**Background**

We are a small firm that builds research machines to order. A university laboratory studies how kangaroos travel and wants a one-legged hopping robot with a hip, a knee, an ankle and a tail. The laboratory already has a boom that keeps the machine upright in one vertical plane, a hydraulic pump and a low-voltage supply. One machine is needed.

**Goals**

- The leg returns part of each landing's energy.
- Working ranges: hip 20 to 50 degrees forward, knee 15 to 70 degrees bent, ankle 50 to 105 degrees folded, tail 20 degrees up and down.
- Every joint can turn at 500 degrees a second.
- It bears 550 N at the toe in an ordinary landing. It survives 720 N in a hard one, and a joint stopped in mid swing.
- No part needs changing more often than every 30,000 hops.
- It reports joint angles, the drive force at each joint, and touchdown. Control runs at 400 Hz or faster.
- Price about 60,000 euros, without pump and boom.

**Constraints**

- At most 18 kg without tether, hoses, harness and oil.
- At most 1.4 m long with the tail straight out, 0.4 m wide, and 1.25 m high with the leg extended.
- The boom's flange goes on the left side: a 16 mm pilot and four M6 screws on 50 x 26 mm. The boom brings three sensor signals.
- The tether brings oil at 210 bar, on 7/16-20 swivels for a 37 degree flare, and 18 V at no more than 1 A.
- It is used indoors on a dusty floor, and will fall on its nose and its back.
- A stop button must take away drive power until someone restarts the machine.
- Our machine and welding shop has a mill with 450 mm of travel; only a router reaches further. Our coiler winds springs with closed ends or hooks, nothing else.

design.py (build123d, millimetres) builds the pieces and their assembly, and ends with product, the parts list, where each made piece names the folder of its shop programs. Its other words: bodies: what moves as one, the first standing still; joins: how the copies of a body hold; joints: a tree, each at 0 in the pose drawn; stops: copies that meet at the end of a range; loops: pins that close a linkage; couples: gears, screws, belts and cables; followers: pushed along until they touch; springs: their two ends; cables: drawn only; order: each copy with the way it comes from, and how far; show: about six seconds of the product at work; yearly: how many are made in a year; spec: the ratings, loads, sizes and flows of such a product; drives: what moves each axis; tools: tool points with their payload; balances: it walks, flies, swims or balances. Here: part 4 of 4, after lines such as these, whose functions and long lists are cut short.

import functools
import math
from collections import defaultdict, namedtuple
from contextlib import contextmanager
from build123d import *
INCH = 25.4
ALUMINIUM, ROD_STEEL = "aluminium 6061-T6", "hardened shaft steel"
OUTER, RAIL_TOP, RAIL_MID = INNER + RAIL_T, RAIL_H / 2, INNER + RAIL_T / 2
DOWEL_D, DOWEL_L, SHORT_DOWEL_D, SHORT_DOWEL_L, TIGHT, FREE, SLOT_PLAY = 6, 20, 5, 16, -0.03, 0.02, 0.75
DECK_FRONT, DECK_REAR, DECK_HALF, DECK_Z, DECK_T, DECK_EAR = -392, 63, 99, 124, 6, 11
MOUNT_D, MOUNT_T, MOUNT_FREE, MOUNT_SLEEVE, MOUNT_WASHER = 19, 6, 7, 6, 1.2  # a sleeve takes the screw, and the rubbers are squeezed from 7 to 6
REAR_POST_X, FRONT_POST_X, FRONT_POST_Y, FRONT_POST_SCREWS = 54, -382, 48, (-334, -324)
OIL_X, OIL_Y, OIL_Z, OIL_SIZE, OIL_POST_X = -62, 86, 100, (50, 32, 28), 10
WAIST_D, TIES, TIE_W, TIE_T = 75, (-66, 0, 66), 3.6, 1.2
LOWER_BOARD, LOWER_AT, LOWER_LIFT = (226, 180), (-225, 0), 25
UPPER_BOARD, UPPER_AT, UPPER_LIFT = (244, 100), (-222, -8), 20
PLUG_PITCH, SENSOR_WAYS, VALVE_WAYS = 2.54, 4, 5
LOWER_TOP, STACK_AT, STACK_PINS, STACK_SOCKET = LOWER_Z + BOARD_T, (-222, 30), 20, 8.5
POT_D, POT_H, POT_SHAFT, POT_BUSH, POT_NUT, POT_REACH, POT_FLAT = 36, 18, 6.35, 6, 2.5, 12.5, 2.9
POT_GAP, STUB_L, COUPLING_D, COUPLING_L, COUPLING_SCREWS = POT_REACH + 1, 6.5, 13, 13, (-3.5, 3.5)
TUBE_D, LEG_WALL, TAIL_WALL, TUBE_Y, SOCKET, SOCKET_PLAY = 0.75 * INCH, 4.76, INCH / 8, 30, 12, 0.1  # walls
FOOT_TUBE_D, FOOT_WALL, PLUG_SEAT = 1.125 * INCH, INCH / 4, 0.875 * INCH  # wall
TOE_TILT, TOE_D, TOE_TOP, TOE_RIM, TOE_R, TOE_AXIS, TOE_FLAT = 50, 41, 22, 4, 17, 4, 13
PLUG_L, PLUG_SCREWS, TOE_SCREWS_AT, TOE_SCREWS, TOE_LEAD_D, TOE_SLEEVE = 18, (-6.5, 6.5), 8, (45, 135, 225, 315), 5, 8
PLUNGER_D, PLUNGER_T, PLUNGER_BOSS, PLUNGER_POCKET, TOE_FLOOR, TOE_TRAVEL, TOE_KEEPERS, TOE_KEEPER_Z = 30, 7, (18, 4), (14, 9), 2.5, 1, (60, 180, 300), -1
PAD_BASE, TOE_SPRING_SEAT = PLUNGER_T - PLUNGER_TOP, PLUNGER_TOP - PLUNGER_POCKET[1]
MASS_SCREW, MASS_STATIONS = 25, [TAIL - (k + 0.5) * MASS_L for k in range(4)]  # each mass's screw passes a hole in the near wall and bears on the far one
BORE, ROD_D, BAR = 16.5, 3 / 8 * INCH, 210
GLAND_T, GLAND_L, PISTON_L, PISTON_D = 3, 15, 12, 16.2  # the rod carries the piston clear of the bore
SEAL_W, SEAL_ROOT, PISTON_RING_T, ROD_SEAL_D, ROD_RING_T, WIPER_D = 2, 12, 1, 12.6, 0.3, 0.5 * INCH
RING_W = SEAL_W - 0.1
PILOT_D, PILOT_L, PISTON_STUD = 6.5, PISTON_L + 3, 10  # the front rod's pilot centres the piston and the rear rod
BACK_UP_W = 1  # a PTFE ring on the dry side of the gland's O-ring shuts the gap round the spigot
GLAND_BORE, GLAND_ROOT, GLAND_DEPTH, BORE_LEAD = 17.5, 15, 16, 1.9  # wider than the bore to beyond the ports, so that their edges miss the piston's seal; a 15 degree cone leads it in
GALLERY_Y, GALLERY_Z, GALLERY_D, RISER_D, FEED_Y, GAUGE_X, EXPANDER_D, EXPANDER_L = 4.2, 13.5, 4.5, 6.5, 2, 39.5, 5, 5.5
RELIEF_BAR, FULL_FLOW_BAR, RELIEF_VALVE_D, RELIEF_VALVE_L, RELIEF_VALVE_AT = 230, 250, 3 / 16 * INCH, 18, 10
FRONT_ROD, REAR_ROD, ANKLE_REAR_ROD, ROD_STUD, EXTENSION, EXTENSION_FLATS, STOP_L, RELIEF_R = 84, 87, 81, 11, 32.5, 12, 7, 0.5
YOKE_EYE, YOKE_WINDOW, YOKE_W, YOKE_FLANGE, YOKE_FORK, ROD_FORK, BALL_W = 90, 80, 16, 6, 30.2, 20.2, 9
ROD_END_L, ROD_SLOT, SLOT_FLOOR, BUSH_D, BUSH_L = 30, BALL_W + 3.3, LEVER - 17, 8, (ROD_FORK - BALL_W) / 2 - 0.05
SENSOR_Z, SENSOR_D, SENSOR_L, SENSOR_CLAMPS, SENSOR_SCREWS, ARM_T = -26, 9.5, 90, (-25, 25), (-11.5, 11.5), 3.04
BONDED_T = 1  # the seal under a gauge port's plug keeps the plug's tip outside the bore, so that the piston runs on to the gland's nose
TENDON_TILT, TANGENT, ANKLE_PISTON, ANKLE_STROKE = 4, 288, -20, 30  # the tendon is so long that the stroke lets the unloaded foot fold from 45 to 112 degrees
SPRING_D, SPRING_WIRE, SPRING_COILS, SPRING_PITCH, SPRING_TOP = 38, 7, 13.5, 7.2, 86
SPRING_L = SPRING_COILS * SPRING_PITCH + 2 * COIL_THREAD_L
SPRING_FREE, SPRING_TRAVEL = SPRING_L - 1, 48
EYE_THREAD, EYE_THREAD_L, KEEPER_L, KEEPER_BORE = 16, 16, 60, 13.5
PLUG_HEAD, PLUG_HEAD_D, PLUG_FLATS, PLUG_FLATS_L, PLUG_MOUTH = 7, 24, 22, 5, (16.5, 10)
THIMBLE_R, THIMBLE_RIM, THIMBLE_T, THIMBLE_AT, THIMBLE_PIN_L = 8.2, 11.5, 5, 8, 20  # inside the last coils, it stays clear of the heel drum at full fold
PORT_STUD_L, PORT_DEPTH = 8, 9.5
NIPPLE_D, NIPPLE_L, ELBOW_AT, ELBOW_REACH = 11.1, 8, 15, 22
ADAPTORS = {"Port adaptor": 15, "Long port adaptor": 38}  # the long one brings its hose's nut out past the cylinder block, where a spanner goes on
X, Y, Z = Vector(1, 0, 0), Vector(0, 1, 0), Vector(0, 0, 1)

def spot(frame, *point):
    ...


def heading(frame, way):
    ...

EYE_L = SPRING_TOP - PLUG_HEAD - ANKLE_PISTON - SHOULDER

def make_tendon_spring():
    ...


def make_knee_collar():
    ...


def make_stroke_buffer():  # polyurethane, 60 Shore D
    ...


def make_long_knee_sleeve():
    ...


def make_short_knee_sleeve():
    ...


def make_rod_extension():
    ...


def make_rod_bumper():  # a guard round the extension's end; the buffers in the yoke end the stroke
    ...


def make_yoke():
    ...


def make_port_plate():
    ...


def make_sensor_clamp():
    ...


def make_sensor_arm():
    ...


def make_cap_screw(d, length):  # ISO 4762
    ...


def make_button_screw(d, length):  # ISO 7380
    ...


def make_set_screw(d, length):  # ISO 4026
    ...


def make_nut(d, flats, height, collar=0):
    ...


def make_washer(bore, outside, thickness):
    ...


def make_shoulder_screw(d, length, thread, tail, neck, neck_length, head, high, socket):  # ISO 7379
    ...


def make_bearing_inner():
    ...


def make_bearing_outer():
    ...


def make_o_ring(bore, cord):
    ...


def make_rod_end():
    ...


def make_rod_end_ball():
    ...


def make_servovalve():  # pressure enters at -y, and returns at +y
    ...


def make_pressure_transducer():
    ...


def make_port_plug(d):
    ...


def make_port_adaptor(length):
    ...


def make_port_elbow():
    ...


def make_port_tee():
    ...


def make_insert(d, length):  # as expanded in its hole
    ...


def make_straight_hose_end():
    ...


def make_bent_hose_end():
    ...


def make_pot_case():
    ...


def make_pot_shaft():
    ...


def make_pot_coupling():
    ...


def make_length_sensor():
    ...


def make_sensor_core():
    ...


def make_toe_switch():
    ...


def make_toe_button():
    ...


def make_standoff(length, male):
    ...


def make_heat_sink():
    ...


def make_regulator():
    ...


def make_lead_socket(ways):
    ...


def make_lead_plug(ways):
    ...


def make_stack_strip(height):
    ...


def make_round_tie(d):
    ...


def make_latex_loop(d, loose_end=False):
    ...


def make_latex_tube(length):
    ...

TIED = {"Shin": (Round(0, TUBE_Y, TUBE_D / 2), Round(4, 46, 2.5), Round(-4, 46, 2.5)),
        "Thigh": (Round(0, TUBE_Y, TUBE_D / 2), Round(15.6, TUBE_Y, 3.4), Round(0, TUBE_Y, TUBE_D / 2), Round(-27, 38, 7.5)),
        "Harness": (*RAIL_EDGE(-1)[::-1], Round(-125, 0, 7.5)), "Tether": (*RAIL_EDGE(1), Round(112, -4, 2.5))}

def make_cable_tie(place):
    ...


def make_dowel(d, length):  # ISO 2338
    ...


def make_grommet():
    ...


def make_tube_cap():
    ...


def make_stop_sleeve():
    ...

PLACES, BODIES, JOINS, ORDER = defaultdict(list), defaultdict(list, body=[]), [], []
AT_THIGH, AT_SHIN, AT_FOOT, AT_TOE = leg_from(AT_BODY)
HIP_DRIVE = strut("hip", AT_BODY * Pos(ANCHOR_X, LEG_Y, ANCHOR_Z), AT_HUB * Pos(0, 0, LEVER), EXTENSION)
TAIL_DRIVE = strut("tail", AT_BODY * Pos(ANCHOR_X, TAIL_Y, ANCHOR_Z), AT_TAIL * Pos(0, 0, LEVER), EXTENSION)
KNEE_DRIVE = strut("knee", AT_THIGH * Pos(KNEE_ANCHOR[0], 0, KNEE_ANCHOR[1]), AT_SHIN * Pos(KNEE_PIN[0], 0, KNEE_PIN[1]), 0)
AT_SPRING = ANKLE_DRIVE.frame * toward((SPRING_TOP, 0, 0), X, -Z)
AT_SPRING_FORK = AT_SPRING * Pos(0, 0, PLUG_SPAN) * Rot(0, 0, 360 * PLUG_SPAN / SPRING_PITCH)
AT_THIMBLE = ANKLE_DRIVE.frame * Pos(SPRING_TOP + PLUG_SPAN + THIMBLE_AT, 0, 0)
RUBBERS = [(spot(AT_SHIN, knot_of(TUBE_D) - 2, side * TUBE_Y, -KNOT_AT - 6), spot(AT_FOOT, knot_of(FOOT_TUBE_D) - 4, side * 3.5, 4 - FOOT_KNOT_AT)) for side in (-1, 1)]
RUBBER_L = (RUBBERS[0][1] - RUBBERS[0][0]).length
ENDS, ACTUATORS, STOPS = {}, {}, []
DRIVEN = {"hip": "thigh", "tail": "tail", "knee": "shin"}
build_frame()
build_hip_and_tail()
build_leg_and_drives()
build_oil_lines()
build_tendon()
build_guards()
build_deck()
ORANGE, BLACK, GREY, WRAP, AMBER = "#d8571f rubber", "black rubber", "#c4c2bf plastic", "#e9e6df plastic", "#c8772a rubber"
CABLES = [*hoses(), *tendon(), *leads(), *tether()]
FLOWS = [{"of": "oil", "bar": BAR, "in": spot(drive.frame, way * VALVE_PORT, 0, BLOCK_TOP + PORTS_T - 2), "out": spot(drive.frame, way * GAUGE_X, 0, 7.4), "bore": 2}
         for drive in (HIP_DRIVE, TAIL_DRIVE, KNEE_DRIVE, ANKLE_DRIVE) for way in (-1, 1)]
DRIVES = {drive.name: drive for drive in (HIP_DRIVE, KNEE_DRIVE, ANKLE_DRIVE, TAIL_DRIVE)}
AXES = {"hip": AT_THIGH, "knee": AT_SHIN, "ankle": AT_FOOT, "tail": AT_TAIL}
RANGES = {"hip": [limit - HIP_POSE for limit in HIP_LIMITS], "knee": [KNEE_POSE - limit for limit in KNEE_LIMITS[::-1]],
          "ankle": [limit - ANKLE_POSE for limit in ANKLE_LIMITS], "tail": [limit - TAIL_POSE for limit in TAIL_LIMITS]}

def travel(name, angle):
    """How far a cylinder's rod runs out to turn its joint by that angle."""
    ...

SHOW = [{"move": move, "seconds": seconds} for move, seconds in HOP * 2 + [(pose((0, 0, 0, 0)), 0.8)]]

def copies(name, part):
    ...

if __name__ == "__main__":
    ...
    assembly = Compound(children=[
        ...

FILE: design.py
        *copies("Knee collar", make_knee_collar()),  # Knee collar
        *copies("Stroke buffer", make_stroke_buffer()),  # Stroke buffer
        *copies("Long knee sleeve", make_long_knee_sleeve()),  # Long knee sleeve
        *copies("Short knee sleeve", make_short_knee_sleeve()),  # Short knee sleeve
        *copies("Rod extension", make_rod_extension()),  # Rod extension
        *copies("Rod bumper", make_rod_bumper()),  # Rod bumper
        *copies("Yoke", make_yoke()),  # Yoke
        *copies("Port plate", make_port_plate()),  # Port plate
        *copies("Sensor clamp", make_sensor_clamp()),  # Sensor clamp
        *copies("Sensor arm", make_sensor_arm()),  # Sensor arm
        *copies("Cap screw M3x8", make_cap_screw(3, 8)),  # Cap screw M3x8
        *copies("Cap screw M3x10", make_cap_screw(3, 10)),  # Cap screw M3x10
        *copies("Cap screw M4x12", make_cap_screw(4, 12)),  # Cap screw M4x12
        *copies("Cap screw M4x16", make_cap_screw(4, 16)),  # Cap screw M4x16
        *copies("Cap screw M4x20", make_cap_screw(4, 20)),  # Cap screw M4x20
        *copies("Cap screw M4x25", make_cap_screw(4, 25)),  # Cap screw M4x25
        *copies("Cap screw M4x30", make_cap_screw(4, 30)),  # Cap screw M4x30
        *copies("Cap screw M4x40", make_cap_screw(4, 40)),  # Cap screw M4x40
        *copies("Cap screw M5x16", make_cap_screw(5, 16)),  # Cap screw M5x16
        *copies("Cap screw M5x20", make_cap_screw(5, 20)),  # Cap screw M5x20
        *copies("Cap screw M5x35", make_cap_screw(5, 35)),  # Cap screw M5x35
        *copies("Cap screw M5x50", make_cap_screw(5, 50)),  # Cap screw M5x50
        *copies("Cap screw M5x100", make_cap_screw(5, 100)),  # Cap screw M5x100
        *copies("Cap screw M6x12", make_cap_screw(6, 12)),  # Cap screw M6x12
        *copies("Cap screw M6x20", make_cap_screw(6, 20)),  # Cap screw M6x20
        *copies("Cap screw M6x25", make_cap_screw(6, 25)),  # Cap screw M6x25
        *copies("Cap screw M6x50", make_cap_screw(6, 50)),  # Cap screw M6x50
        *copies("Button screw M3x6", make_button_screw(3, 6)),  # Button screw M3x6
        *copies("Button screw M3x8", make_button_screw(3, 8)),  # Button screw M3x8
        *copies("Button screw M3x10", make_button_screw(3, 10)),  # Button screw M3x10
        *copies("Button screw M3x12", make_button_screw(3, 12)),  # Button screw M3x12
        *copies("Button screw M4x8", make_button_screw(4, 8)),  # Button screw M4x8
        *copies("Button screw M4x10", make_button_screw(4, 10)),  # Button screw M4x10
        *copies("Set screw M3x3", make_set_screw(3, 3)),  # Set screw M3x3
        *copies("Set screw M3x4", make_set_screw(3, 4)),  # Set screw M3x4
        *copies("Set screw M4x4", make_set_screw(4, 4)),  # Set screw M4x4
        *copies("Set screw M6x6", make_set_screw(6, 6)),  # Set screw M6x6
        *copies("Set screw M6x10", make_set_screw(6, 10)),  # Set screw M6x10
        *copies("Set screw M6x25", make_set_screw(6, MASS_SCREW)),  # Set screw M6x25
        *copies("Nut M3", make_nut(3, 5.5, 2.4)),  # Nut M3
        *copies("Lock nut M4", make_nut(4, 7, 3.2, 1.8)),  # Lock nut M4
        *copies("Lock nut M5", make_nut(5, 8, 4.7, 1.5)),  # Lock nut M5
        *copies("Lock nut M6", make_nut(6, 10, 5.2, 1.8)),  # Lock nut M6
        *copies("Pot nut", make_nut(10, 14, POT_NUT)),  # Pot nut
        *copies("Deck sleeve", make_washer(4.3, MOUNT_SLEEVE, DECK_T + 2 * MOUNT_T)),  # Deck sleeve
        *copies("Deck washer", make_washer(4.3, 16, MOUNT_WASHER)),  # Deck washer
        *copies("Toe lead sleeve", make_washer(3, TOE_LEAD_D + 0.1, PLUG_L + TOE_SLEEVE)),  # Toe lead sleeve
        *copies("Yoke bush", make_washer(8.02, 12.04, YOKE_W)),  # Yoke bush
        *copies("Washer M4", make_washer(4.3, 9, 0.8)),  # Washer M4
        *copies("Washer M5", make_washer(5.3, 10, 1)),  # Washer M5
        *copies("Washer M6", make_washer(6.4, 12, 1.6)),  # Washer M6
        *copies("Bonded seal", make_washer(8.2, 14, BONDED_T)),  # Bonded seal
        *copies("Anchor pin", make_shoulder_screw(8, 30, 6, 11, 4.58, 2.6, 13, 5.5, 3.3)),  # Anchor pin
        *copies("Lever pin", make_shoulder_screw(6, 20, 5, 9.5, 3.86, 2.4, 10, 4.5, 2.4)),  # Lever pin
        *copies("Spring keeper", make_shoulder_screw(8, KEEPER_L, 6, 11, 4.58, 2.6, 13, 5.5, 3.3)),  # Spring keeper
        *copies("Bearing inner ring", make_bearing_inner()),  # Bearing inner ring
        *copies("Bearing outer ring", make_bearing_outer()),  # Bearing outer ring
        *copies("Gland O-ring", make_o_ring(GLAND_ROOT, 1.5)),  # Gland O-ring
        *copies("Gland back-up ring", make_washer(GLAND_ROOT, GLAND_BORE, BACK_UP_W)),  # Gland back-up ring
        *copies("Piston O-ring", make_o_ring(SEAL_ROOT, 1.5)),  # Piston O-ring
        *copies("Port O-ring", make_o_ring(7, 1.5)),  # Port O-ring
        *copies("Rod O-ring", make_o_ring(10, 1.5)),  # Rod O-ring
        *copies("Piston ring", make_washer(BORE - 2 * PISTON_RING_T, BORE, RING_W)),  # Piston ring
        *copies("Rod seal ring", make_washer(ROD_D, ROD_D + 2 * ROD_RING_T, RING_W)),  # Rod seal ring
        *copies("Rod wiper", make_washer(ROD_D - 0.2, WIPER_D, RING_W)),  # Rod wiper
        *copies("Rod end", make_rod_end()),  # Rod end
        *copies("Rod end ball", make_rod_end_ball()),  # Rod end ball
        *copies("Servovalve", make_servovalve()),  # Servovalve
        *copies("Pressure transducer", make_pressure_transducer()),  # Pressure transducer
        *copies("Gauge port plug", make_port_plug(8)),  # Gauge port plug
        *copies("Port adaptor", make_port_adaptor(ADAPTORS["Port adaptor"])),  # Port adaptor
        *copies("Long port adaptor", make_port_adaptor(ADAPTORS["Long port adaptor"])),  # Long port adaptor
        *copies("Port elbow", make_port_elbow()),  # Port elbow
        *copies("Port tee", make_port_tee()),  # Port tee
        *copies("Expander plug", make_insert(EXPANDER_D, EXPANDER_L)),  # Expander plug
        *copies("Relief valve", make_insert(RELIEF_VALVE_D, RELIEF_VALVE_L)),  # Relief valve
        *copies("Hose end", make_straight_hose_end()),  # Hose end
        *copies("Bent hose end", make_bent_hose_end()),  # Bent hose end
        *copies("Potentiometer", make_pot_case()),  # Potentiometer
        *copies("Potentiometer shaft", make_pot_shaft()),  # Potentiometer shaft
        *copies("Pot coupling", make_pot_coupling()),  # Pot coupling
        *copies("Length sensor", make_length_sensor()),  # Length sensor
        *copies("Sensor core", make_sensor_core()),  # Sensor core
        *copies("Toe switch", make_toe_switch()),  # Toe switch
        *copies("Toe switch button", make_toe_button()),  # Toe switch button
        *copies("Board standoff", make_standoff(UPPER_LIFT, True)),  # Board standoff
        *copies("Deck standoff", make_standoff(LOWER_LIFT, False)),  # Deck standoff
        *copies("Heat sink", make_heat_sink()),  # Heat sink
        *copies("Regulator 5 V", make_regulator()),  # Regulator 5 V
        *copies("Regulator 12 V", make_regulator()),  # Regulator 12 V
        *copies("Lead socket", make_lead_socket(SENSOR_WAYS)),  # Lead socket
        *copies("Lead plug", make_lead_plug(SENSOR_WAYS)),  # Lead plug
        *copies("Valve socket", make_lead_socket(VALVE_WAYS)),  # Valve socket
        *copies("Valve plug", make_lead_plug(VALVE_WAYS)),  # Valve plug
        *copies("Stack header", make_stack_strip(UPPER_LIFT - STACK_SOCKET)),  # Stack header
        *copies("Stack socket", make_stack_strip(STACK_SOCKET)),  # Stack socket
        *copies("Bumper tie", make_round_tie(WAIST_D)),  # Bumper tie
        *copies("Foot tie", make_round_tie(FOOT_TUBE_D)),  # Foot tie
        *copies("Left shin tie", make_round_tie(TUBE_D)),  # Left shin tie
        *copies("Foot latex loop", make_latex_loop(FOOT_TUBE_D, True)),  # Foot latex loop
        *copies("Shin latex loop", make_latex_loop(TUBE_D)),  # Shin latex loop
        *copies("Tendon spring", make_tendon_spring()),  # Tendon spring
        *copies("Return rubber", make_latex_tube(RUBBER_L)),  # Return rubber
        *copies("Harness tie", make_cable_tie("Harness")),  # Harness tie
        *copies("Shin tie", make_cable_tie("Shin")),  # Shin tie
        *copies("Tether tie", make_cable_tie("Tether")),  # Tether tie
        *copies("Thigh tie", make_cable_tie("Thigh")),  # Thigh tie
        *copies("Dowel", make_dowel(DOWEL_D, DOWEL_L)),  # Dowel
        *copies("Short dowel", make_dowel(SHORT_DOWEL_D, SHORT_DOWEL_L)),  # Short dowel
        *copies("Thimble pin", make_dowel(DOWEL_D, THIMBLE_PIN_L)),  # Thimble pin
        *copies("Grommet", make_grommet()),  # Grommet
        *copies("Tube cap", make_tube_cap()),  # Tube cap
        *copies("Stop sleeve", make_stop_sleeve()),  # Stop sleeve
    ])


def made(folder, material=ALUMINIUM, finish="aluminium", **more):
    return {"folder": folder, "material": material, "finish": finish, **more}


def bought(name, material, finish, grams, *threads, **more):
    return {"bought": name, "material": material, "finish": finish, "grams": grams, **({"threads": threads} if threads else {}), **more}


def thread(male, d, pitch, start, end):
    """From and to are points, or heights on the piece's z axis."""
    point = lambda v: v if isinstance(v, tuple) else (0, 0, v)
    return {"male": male, "d": d, "pitch": pitch, "from": point(start), "to": point(end)}


male, female = functools.partial(thread, True), functools.partial(thread, False)
NIPPLE = (NIPPLE_D, INCH / 20)
PORT_STUD, GAUGE_STUD, SWIVEL_NUT = male(10, 1, 0, -PORT_STUD_L), male(8, 1, 0, -PORT_STUD_L), female(*NIPPLE, 1 - NIPPLE_L, 0)
branches = lambda *ways: [male(*NIPPLE, (way * (ELBOW_REACH - NIPPLE_L), 0, ELBOW_AT), (way * ELBOW_REACH, 0, ELBOW_AT)) for way in ways]
rail_taps = lambda side: [female(5, 0.8, (x, side * RAIL_MID, RAIL_TOP), (x, side * RAIL_MID, RAIL_TOP - 9.5)) for x in (REAR_POST_X, OIL_X)]
PISTON_THREAD = female(6, 1, PILOT_L - PISTON_L + 1.5, PILOT_L - PISTON_L + PISTON_STUD + 2.5)
STANDARDS = {"Cap screw": "ISO4762", "Button screw": "ISO7380", "Set screw": "ISO4026", "Washer": "ISO7089", "Nut": "ISO4032", "Lock nut": "ISO10511"}
POT = "servo potentiometer 36 mm, conductive plastic, 5 kohm, 1/4 inch shaft"
BEARING = "sealed ball bearing 6001-2RS, 12 x 28 x 8, greased for life"
ROD_END = "female rod end M6, right-hand, bore 6, 6.8 kN"
LENGTH_SENSOR = "DC LVDT length sensor, 9.5 x 90, 65 mm range, 12 V 15 mA, output 0 to 5 V, with its core"
TOE_SWITCH = "sealed push switch 8 mm, normally open, closes at 0.5 of 1.6 mm, 24 V 50 mA"
CONNECTOR = "{}-way 2.54 mm header with friction lock, and its keyed plug, 5 A"


def hinge(name, on, moves, frame, limits=None):
    return {"name": name, "type": "hinge", "on": on, "moves": moves, "at": frame.position, "axis": Y, **({"range": limits} if limits else {})}


def slide(name, on, moves, frame, way, limits, **more):
    return {"name": name, "type": "slide", "on": on, "moves": moves, "at": frame.position, "axis": heading(frame, way), "range": limits, **more}


def stroke(drive):
    if drive.anchor:
        return slide(f"{drive.name} stroke", drive.fixed, drive.moving, drive.frame, X, sorted(travel(drive.name, angle) for angle in RANGES[drive.name]))
    return slide("ankle stroke", drive.fixed, drive.moving, drive.frame, X, [-ANKLE_STROKE - ANKLE_PISTON, ANKLE_STROKE - ANKLE_PISTON],
                 after={"spring": ANKLE_STROKE + ANKLE_PISTON - 8})  # the last of its pull only stretches the spring


FORCE = BAR / 10 * math.pi / 4 * (BORE ** 2 - ROD_D ** 2)
OIL_SPEED = 5e6 / 60 / (FORCE / BAR * 10)  # mm a second at the valves' 5 litres a minute
PINNED = ((HIP_DRIVE, "body"), (TAIL_DRIVE, "body"), (KNEE_DRIVE, "thigh"))

product = {
    "name": "One-legged hopping robot",
    "yearly": 1,
    "pieces": {
        "Left rail": made("left_rail", threads=rail_taps(-1)),
        "Right rail": made("right_rail", threads=rail_taps(1)),
        **{name: made(name.lower().replace(" ", "_")) for name in (
            "Anchor plate", "Nose plate", "Hip hanger", "Tail hanger", "Anchor bracket", "Front post", "Pot cup", "Rear hoop", "Front hoop",
            "Hip hub", "Thigh block", "Thigh gusset", "Thigh tube", "Knee fork", "Shin block", "Shin tube", "Ankle fork", "Foot block", "Foot tube", "Toe plug", "Toe block",
            "Oil block", "Oil post", "Tail hub", "Yoke", "Port plate", "Sensor clamp")},
        **{name: made(name.lower().replace(" ", "_"), "aluminium 5052-H32") for name in ("Pot bracket", "Sensor arm")},
        **{name: made(name.lower().replace(" ", "_"), "aluminium 7075-T6") for name in ("Hip strut", "Clamp bar", "Cradle", "Tail sleeve", "Tail tube")},
        "Rear post": made("rear_post", "aluminium 7075-T6", threads=[male(5, 0.8, 0, -8)]),
        "Oil pad": made("oil_pad", "foam", "#b9d3e2 foam"),
        "Deck": made("deck", "plywood", "#e8853c paint"),
        "Deck rubber": made("deck_rubber", "rubber EPDM", "black rubber"),
        "Bumper core": made("bumper_core", "foam", "#a9c4d0 foam"),
        "Bumper sleeve": made("bumper_sleeve", "foam", "#6b4030 foam"),
        "Interface board": made("interface_board", "FR4", "green"),
        "Processor board": made("processor_board", "FR4", "green"),
        **{name: made(name.lower().replace(" ", "_"), "stainless steel 303", "stainless steel") for name in ("Short spacer", "Long spacer", "Shaft collar", "Lever bush", "Tendon thimble")},
        **{name: made(name.lower().replace(" ", "_"), "stainless steel 420", "stainless steel") for name in ("Leg shaft", "Hip shaft", "Tail shaft")},
        "Tendon cleat": made("tendon_cleat", "stainless steel 304", "stainless steel"),
        "Stop pad": made("stop_pad", "rubber NR", "#6a2f22 rubber"),
        "Toe pad": made("toe_pad", "rubber NR", "black rubber"),
        "Toe plunger": made("toe_plunger", finish="black anodised"),
        "Toe spring": made("toe_spring", "spring steel", "zinc steel"),
        "Tail mass": made("tail_mass", "stainless steel 303", "stainless steel"),
        "Spring eye": made("spring_eye", "stainless steel 303", "stainless steel", threads=[female(6, 1, 0, ROD_STUD + 2), male(EYE_THREAD, 1, EYE_L, EYE_L + EYE_THREAD_L)]),
        "Spring plug": made("spring_plug", "aluminium 7075-T6", threads=[female(EYE_THREAD, 1, PLUG_MOUTH[1] - PLUG_HEAD, EYE_THREAD_L + 2 - PLUG_HEAD)]),
        "Spring fork": made("spring_fork", "aluminium 7075-T6"),
        "Cylinder block": made("cylinder_block", "aluminium 7075-T6", "black anodised"),
        **{name: made(name.lower().replace(" ", "_"), "phosphor bronze", "bronze") for name in ("Gland", "Piston", "Long knee sleeve", "Short knee sleeve")},
        "Front rod": made("front_rod", ROD_STEEL, "chrome", threads=[male(6, 1, -PILOT_L, -PILOT_L - PISTON_STUD), male(6, 1, FRONT_ROD, FRONT_ROD + ROD_STUD)]),
        "Rear rod": made("rear_rod", ROD_STEEL, "chrome", threads=[PISTON_THREAD, male(6, 1, REAR_ROD, REAR_ROD + STOP_L)]),
        "Ankle rear rod": made("ankle_rear_rod", ROD_STEEL, "chrome", threads=[PISTON_THREAD]),
        **{name: made(name.lower().replace(" ", "_"), "stainless steel 303", "stainless steel", threads=[female(6, 1, 0, STOP_L)]) for name in ("Rod collar", "Knee collar")},
        "Stroke buffer": made("stroke_buffer", "TPU", "black rubber"),
        "Rod extension": made("rod_extension", "stainless steel 420", "stainless steel", threads=[female(6, 1, 0, ROD_STUD + 2), male(6, 1, EXTENSION, EXTENSION + ROD_STUD)]),
        "Rod bumper": made("rod_bumper", "rubber NBR", "#c8502a rubber"),

        **{name: {"bought": f"{STANDARDS[kind]} {size}", "finish": "zinc steel"} for name in PLACES for kind, _, size in [name.rpartition(" ")] if kind in STANDARDS},
        "Bearing inner ring": bought(BEARING, "bearing steel", "steel", 6),
        "Bearing outer ring": bought(BEARING, "bearing steel", "steel", 16),
        "Piston O-ring": {"bought": "ORING 12x1.5"},
        "Gland O-ring": {"bought": "ORING 15x1.5"},
        "Rod O-ring": {"bought": "ORING 10x1.5"},
        "Port O-ring": {"bought": "ORING 7x1.5"},
        "Gland back-up ring": bought("back-up ring of PTFE, scarf-cut, 15 x 17.5 x 1, 400 bar", "PTFE", "white plastic", 0.14, flexible=True),
        "Piston ring": bought("piston seal ring of bronze-filled PTFE for a 16.5 mm bore, 350 bar, 4 m/s", "PTFE", "#7a5a3a plastic", 0.25, flexible=True),
        "Rod seal ring": bought("cap seal of filled PTFE for a 3/8 inch rod, 350 bar, 4 m/s", "PTFE", "#7a5a3a plastic", 0.04, flexible=True),
        "Rod wiper": bought("wiper ring for a 3/8 inch rod, NBR", "rubber", "black rubber", 0.13),
        "Expander plug": bought("expander sealing plug 5 x 5.5, 350 bar", "stainless steel", "stainless steel", 0.8),
        "Relief valve": bought(f"relief valve insert 3/16 inch, opens at {RELIEF_BAR} bar, 5 l/min at {FULL_FLOW_BAR} bar", "stainless steel", "stainless steel", 2),
        "Bonded seal": bought("bonded seal M8, 14 x 1, steel and NBR", "steel", "zinc steel", 0.7),
        "Dowel": {"bought": f"ISO2338 {DOWEL_D}x{DOWEL_L}"},
        "Short dowel": {"bought": f"ISO2338 {SHORT_DOWEL_D}x{SHORT_DOWEL_L}"},
        "Thimble pin": {"bought": f"ISO2338 {DOWEL_D}x{THIMBLE_PIN_L}"},
        "Spring keeper": bought("shoulder screw 8 x 60, M6, ISO 7379, 12.9", "alloy steel 12.9", "blackened steel", 31, male(6, 1, -2.6, -11)),
        "Lever pin": bought("shoulder screw 6 x 20, M5, ISO 7379, 12.9", "alloy steel 12.9", "blackened steel", 8.2, male(5, 0.8, -2.4, -9.5)),
        "Anchor pin": bought("shoulder screw 8 x 30, M6, ISO 7379, 12.9", "alloy steel 12.9", "blackened steel", 19, male(6, 1, -2.6, -11)),
        "Rod end": bought(ROD_END, "zinc steel", "zinc steel", 19.6, female(6, 1, -ROD_END_L, 12 - ROD_END_L)),
        "Rod end ball": bought(ROD_END, "bearing steel", "chrome", 5.4),
        "Yoke bush": bought("sintered bronze bush 8 x 12 x 16", "sintered bronze SINT-A50, oil-soaked", "bronze", 6.64),
        "Servovalve": bought("two-stage flapper servovalve, ISO 10372 size 01, 5 l/min, 210 bar, coil 1 kohm 8 mA, with its face O-rings", "stainless steel", "#4a4644 paint", 190),
        "Pressure transducer": bought("pressure transducer 250 bar, M8 x 1 with NBR seal, 12 V 10 mA, output 0 to 5 V", "stainless steel", "stainless steel", 85, GAUGE_STUD),
        "Gauge port plug": bought("screw plug M8 x 1 with collar, 400 bar", "steel", "zinc steel", 5, GAUGE_STUD),
        **{name: bought(f"straight adaptor M10 x 1 with NBR seal to 7/16-20 JIC, {length} mm long, 350 bar", "steel", "zinc steel", grams, PORT_STUD, male(*NIPPLE, length - NIPPLE_L, length))
           for (name, length), grams in zip(ADAPTORS.items(), (15, 30))},
        "Port elbow": bought("adjustable elbow M10 x 1 with NBR seal to 7/16-20 JIC, 350 bar", "steel", "zinc steel", 24, PORT_STUD, *branches(1)),
        "Port tee": bought("adjustable branch tee M10 x 1 with NBR seal to 7/16-20 JIC, 350 bar", "steel", "zinc steel", 30, PORT_STUD, *branches(-1, 1)),
        "Hose end": bought("crimp hose end DN5, straight, 7/16-20 JIC swivel, 350 bar", "steel", "zinc steel", 28, SWIVEL_NUT),
        "Bent hose end": bought("crimp hose end DN5, 90 degrees, 7/16-20 JIC swivel, 350 bar", "steel", "zinc steel", 42, SWIVEL_NUT),
        "Potentiometer": bought(POT, "aluminium", "#1673d6 paint", 38, male(10, 0.75, 0, -POT_BUSH)),
        "Potentiometer shaft": bought(POT, "stainless steel", "stainless steel", 6.5),
        "Pot nut": bought("panel nut M10 x 0.75, 14 across flats", "brass", "zinc steel", 1.9, female(10, 0.75, 0, POT_NUT)),
        "Pot coupling": bought("flexible beam coupling 13 x 13, bores 1/4 inch, 0.3 N m", "aluminium", "aluminium", 3.2,
                               *(female(3, 0.5, (COUPLING_D / 2, 0, z), (POT_SHAFT / 2, 0, z)) for z in COUPLING_SCREWS)),
        "Length sensor": bought(LENGTH_SENSOR, "stainless steel", "stainless steel", 32),
        "Sensor core": bought(LENGTH_SENSOR, "stainless steel", "stainless steel", 5.5, male(3, 0.5, -4, ARM_T + 4)),
        "Toe switch": bought(TOE_SWITCH, "PA6", "black plastic", 0.5),
        "Toe switch button": bought(TOE_SWITCH, "PA6", "black plastic", 0.1),
        "Deck washer": bought("large or penny washer M4, 16 x 1.2, zinc steel", "mild steel", "zinc steel", 1.76),
        "Deck sleeve": bought("round spacer 6 x 4.3 x 18, brass", "brass", "brass", 2.1),
        "Deck standoff": bought("hexagon standoff M3 x 25, female-female, 5.5 across flats, brass", "brass", "brass", 4.82, female(3, 0.5, 0, 8), female(3, 0.5, LOWER_LIFT, LOWER_LIFT - 8)),
        "Board standoff": bought("male-female hexagon standoff M3 x 20 + 6, 5.5 across flats, brass", "brass", "brass", 4.45, male(3, 0.5, -0.75, -6), female(3, 0.5, UPPER_LIFT, UPPER_LIFT - 6)),
        "Heat sink": bought("finger heat sink, 45 x 45 x 30, 5 K/W", "aluminium", "black anodised", 28),
        "Regulator 12 V": bought("voltage regulator LM7812, TO-220, 12 V 1 A", "epoxy", "black plastic", 1.9),
        "Regulator 5 V": bought("voltage regulator LM7805, TO-220, 5 V 1 A", "epoxy", "black plastic", 1.9),
        "Lead socket": bought(CONNECTOR.format(SENSOR_WAYS), "PA6", "white plastic", 0.5),
        "Lead plug": bought(CONNECTOR.format(SENSOR_WAYS), "PA6", "#d2452a plastic", 0.9),
        "Valve socket": bought(CONNECTOR.format(VALVE_WAYS), "PA6", "white plastic", 0.6),
        "Valve plug": bought(CONNECTOR.format(VALVE_WAYS), "PA6", "#d2452a plastic", 1.1),
        "Stack socket": bought("socket strip 2 x 20, 2.54 mm, 3 A", "PA6", "black plastic", 3),
        "Stack header": bought("stacking pin header 2 x 20, 2.54 mm, 3 A", "PA6", "black plastic", 4),
        "Tendon spring": bought(f"extension spring to DIN 2097, plain ends for screwed plugs, tips drilled, chrome-silicon wire {SPRING_WIRE} shot-peened pulled open, {SPRING_D} across, {SPRING_FREE:g} mm free, 61 N/mm",
                                "spring steel", "zinc steel", 516),
        "Return rubber": bought("latex tube 6.4 x 3.2, 60 mm free, 0.4 N/mm", "rubber", AMBER, 1.5),
        "Bumper tie": bought("cable tie 3.6 x 300, nylon, 180 N", "pa66", "natural white nylon", 1.38, flexible=True),
        **{f"{place} tie": bought("cable tie 3.6 x 200, nylon, 180 N", "pa66", "natural white nylon", 0.6, flexible=True) for place in (*TIED, "Foot", "Left shin")},
        "Toe lead sleeve": bought("silicone tube 5 x 3, 26 long", "silicone", "black rubber", 0.4),
        "Grommet": bought("push-in rubber grommet for a 6 mm hole and a 3 mm lead", "rubber", "black rubber", 0.2),
        "Tube cap": bought("push-in rubber plug for 3/4 inch tube, 13.2 across", "rubber", "black rubber", 1.7),
        "Stop sleeve": bought("swaged stop sleeve for 3.2 mm wire rope", "copper", "zinc steel", 3.2),
        "Shin latex loop": bought("latex tube 6.4 x 3.2, a 120 mm band tied round", "rubber", AMBER, 3),
        "Foot latex loop": bought("latex tube 6.4 x 3.2, a 230 mm band tied round", "rubber", AMBER, 5.5),
    },
    "bodies": BODIES,
    "joins": JOINS,
    "joints": [
        *(hinge(name, on, moves, AXES[name], RANGES[name]) for name, on, moves in (("hip", "body", "thigh"), ("knee", "thigh", "shin"), ("ankle", "shin", "foot"), ("tail", "body", "tail"))),
        *(hinge(f"{drive.name} anchor", carrier, drive.fixed, drive.anchor) for drive, carrier in PINNED),
        *(stroke(drive) for drive in DRIVES.values()),
        slide("spring", "ankle rod", "spring fork", AT_SPRING_FORK, Z, [0, SPRING_TRAVEL], holds_by="load", after={"ankle stroke": 0}),  # a landing stretches it while the piston holds
        slide("tendon", "shin", "tendon", AT_THIMBLE, X, [travel("ankle", angle) for angle in RANGES["ankle"]]),  # the thimble's way along the shin; only its pin in the fork guides it
        slide("toe", "foot", "toe", AT_TOE, Z, [0, TOE_TRAVEL], holds_by="load"),
        slide("toe button", "foot", "toe button", AT_TOE, Z, [0, TOE_TRAVEL]),
    ],
    "followers": [{"joint": "toe button", "between": ["Toe switch button-1", "Toe plunger-1"], "toward": -1}],
    "stops": [{"joint": joint, "at": at, "between": between} for joint, at, *between in STOPS],
    "loops": [*({"between": [drive.moving, DRIVEN[drive.name]], "at": drive.pin.position, "axis": Y} for drive, _ in PINNED),
              {"between": ["spring fork", "tendon"], "at": AT_THIMBLE.position, "axis": heading(AT_THIMBLE, Z)}],
    # The tendon only pulls: the ankle folds by what the rod runs out and the spring stretches
    "couples": [{"follows": "ankle", "drive": "tendon", "ratio": 1 / travel("ankle", 1), "cable": True}],
    "springs": [{"copy": "Tendon spring-1", "from": ["ankle rod", AT_SPRING.position], "to": ["spring fork", spot(AT_SPRING, 0, 0, SPRING_L)]},
                {"copy": "Toe spring-1", "from": ["toe", spot(AT_TOE, 0, 0, TOE_SPRING_SEAT)], "to": ["foot", spot(AT_TOE, 0, 0, TOE_FLOOR)]},
                *({"copy": f"Return rubber-{k}", "from": ["shin", top], "to": ["foot", bottom]} for k, (top, bottom) in enumerate(RUBBERS, 1))],
    # 3000 N give 140 to 155 N m at hip and tail, 67 to 89 at the knee, and 152 at the ankle, which extends only; rated is with a third of the pressure lost in the valve
    "drives": [{"joint": f"{name} stroke", "by": ACTUATORS[name], "rated": round(FORCE * 2 / 3), "peak": round(FORCE), "speed": round(OIL_SPEED)} for name in DRIVES],
    "tools": [{"on": "Toe pad-1", "at": AT_TOE.position - Z * TOE_R, "payload_kg": 0}],
    "balances": True,

    # Electrics and oil. The pump, the stop button and the host computer stand off the robot; their tether plugs straight into the boards and the oil blocks.
    #   18 V, 0.35 A    from the tether's terminal on the interface board, through a 0.75 A fuse and a diode, to both regulators
    #   12 V, 0.2 A     LM7812: six pressure transducers (10 mA each), two length sensors (15 mA each), the stop relay's coil, and the valve drivers behind its contact
    #   5 V, 0.11 A     LM7805: four potentiometers (1 mA each), the toe switch's pull-up, and the processor board through the stacking header
    #   4 servovalves   +-8 mA each from two amplifiers of an LM324, commanded by an MCP4922; each has a lead of its own to a 5-way plug (PLUG_USES gives the plug)
    #   12 sensors      each by a lead of its own to a 1.6 kHz filter, a buffer and an input of an MCP3208; the other four inputs serve the boom's terminal
    #                   every 4-way socket has 12 V on pin 1, the signal on 2, ground and screen on 3 and 5 V on 4; a lead has a contact only for the supply that it needs
    #   toe switch      by the lead down the leg and inside the foot's tube to a Schmitt input of the processor
    #   stop button     its loop, and a watchdog that the processor must pulse every 20 ms, hold a relay through its own contact; when that drops, the valves lose their supply
    #                   and centre, the pump's contactor opens and the processor is told. Only the start button, on the same terminal, picks it up again
    #   relief valves   two in each cylinder block let the oil cross from chamber to chamber, so a joint whose valve shuts in mid swing is braked, not locked
    #   brakes, fans    none: without oil pressure the joints sink, and the robot hangs in its lifting rope
    "cables": CABLES,
    "order": ORDER,
    "show": SHOW,
    "spec": {"grams": 14000,
             "volts": 18, "flows": FLOWS,
             # A hard landing or a stop in mid swing, with the relief valves open; an ordinary landing is 550 N at the toe
             "loads": [{"on": "Toe pad-1", "newtons": 720, "way": Z}, {"in": "Cylinder block-1", "bar": FULL_FLOW_BAR},
                       *({"joint": name, "newton_metres": torque} for name, torque in (("hip", 185), ("knee", 106), ("ankle", 181), ("tail", 185)))]},
}
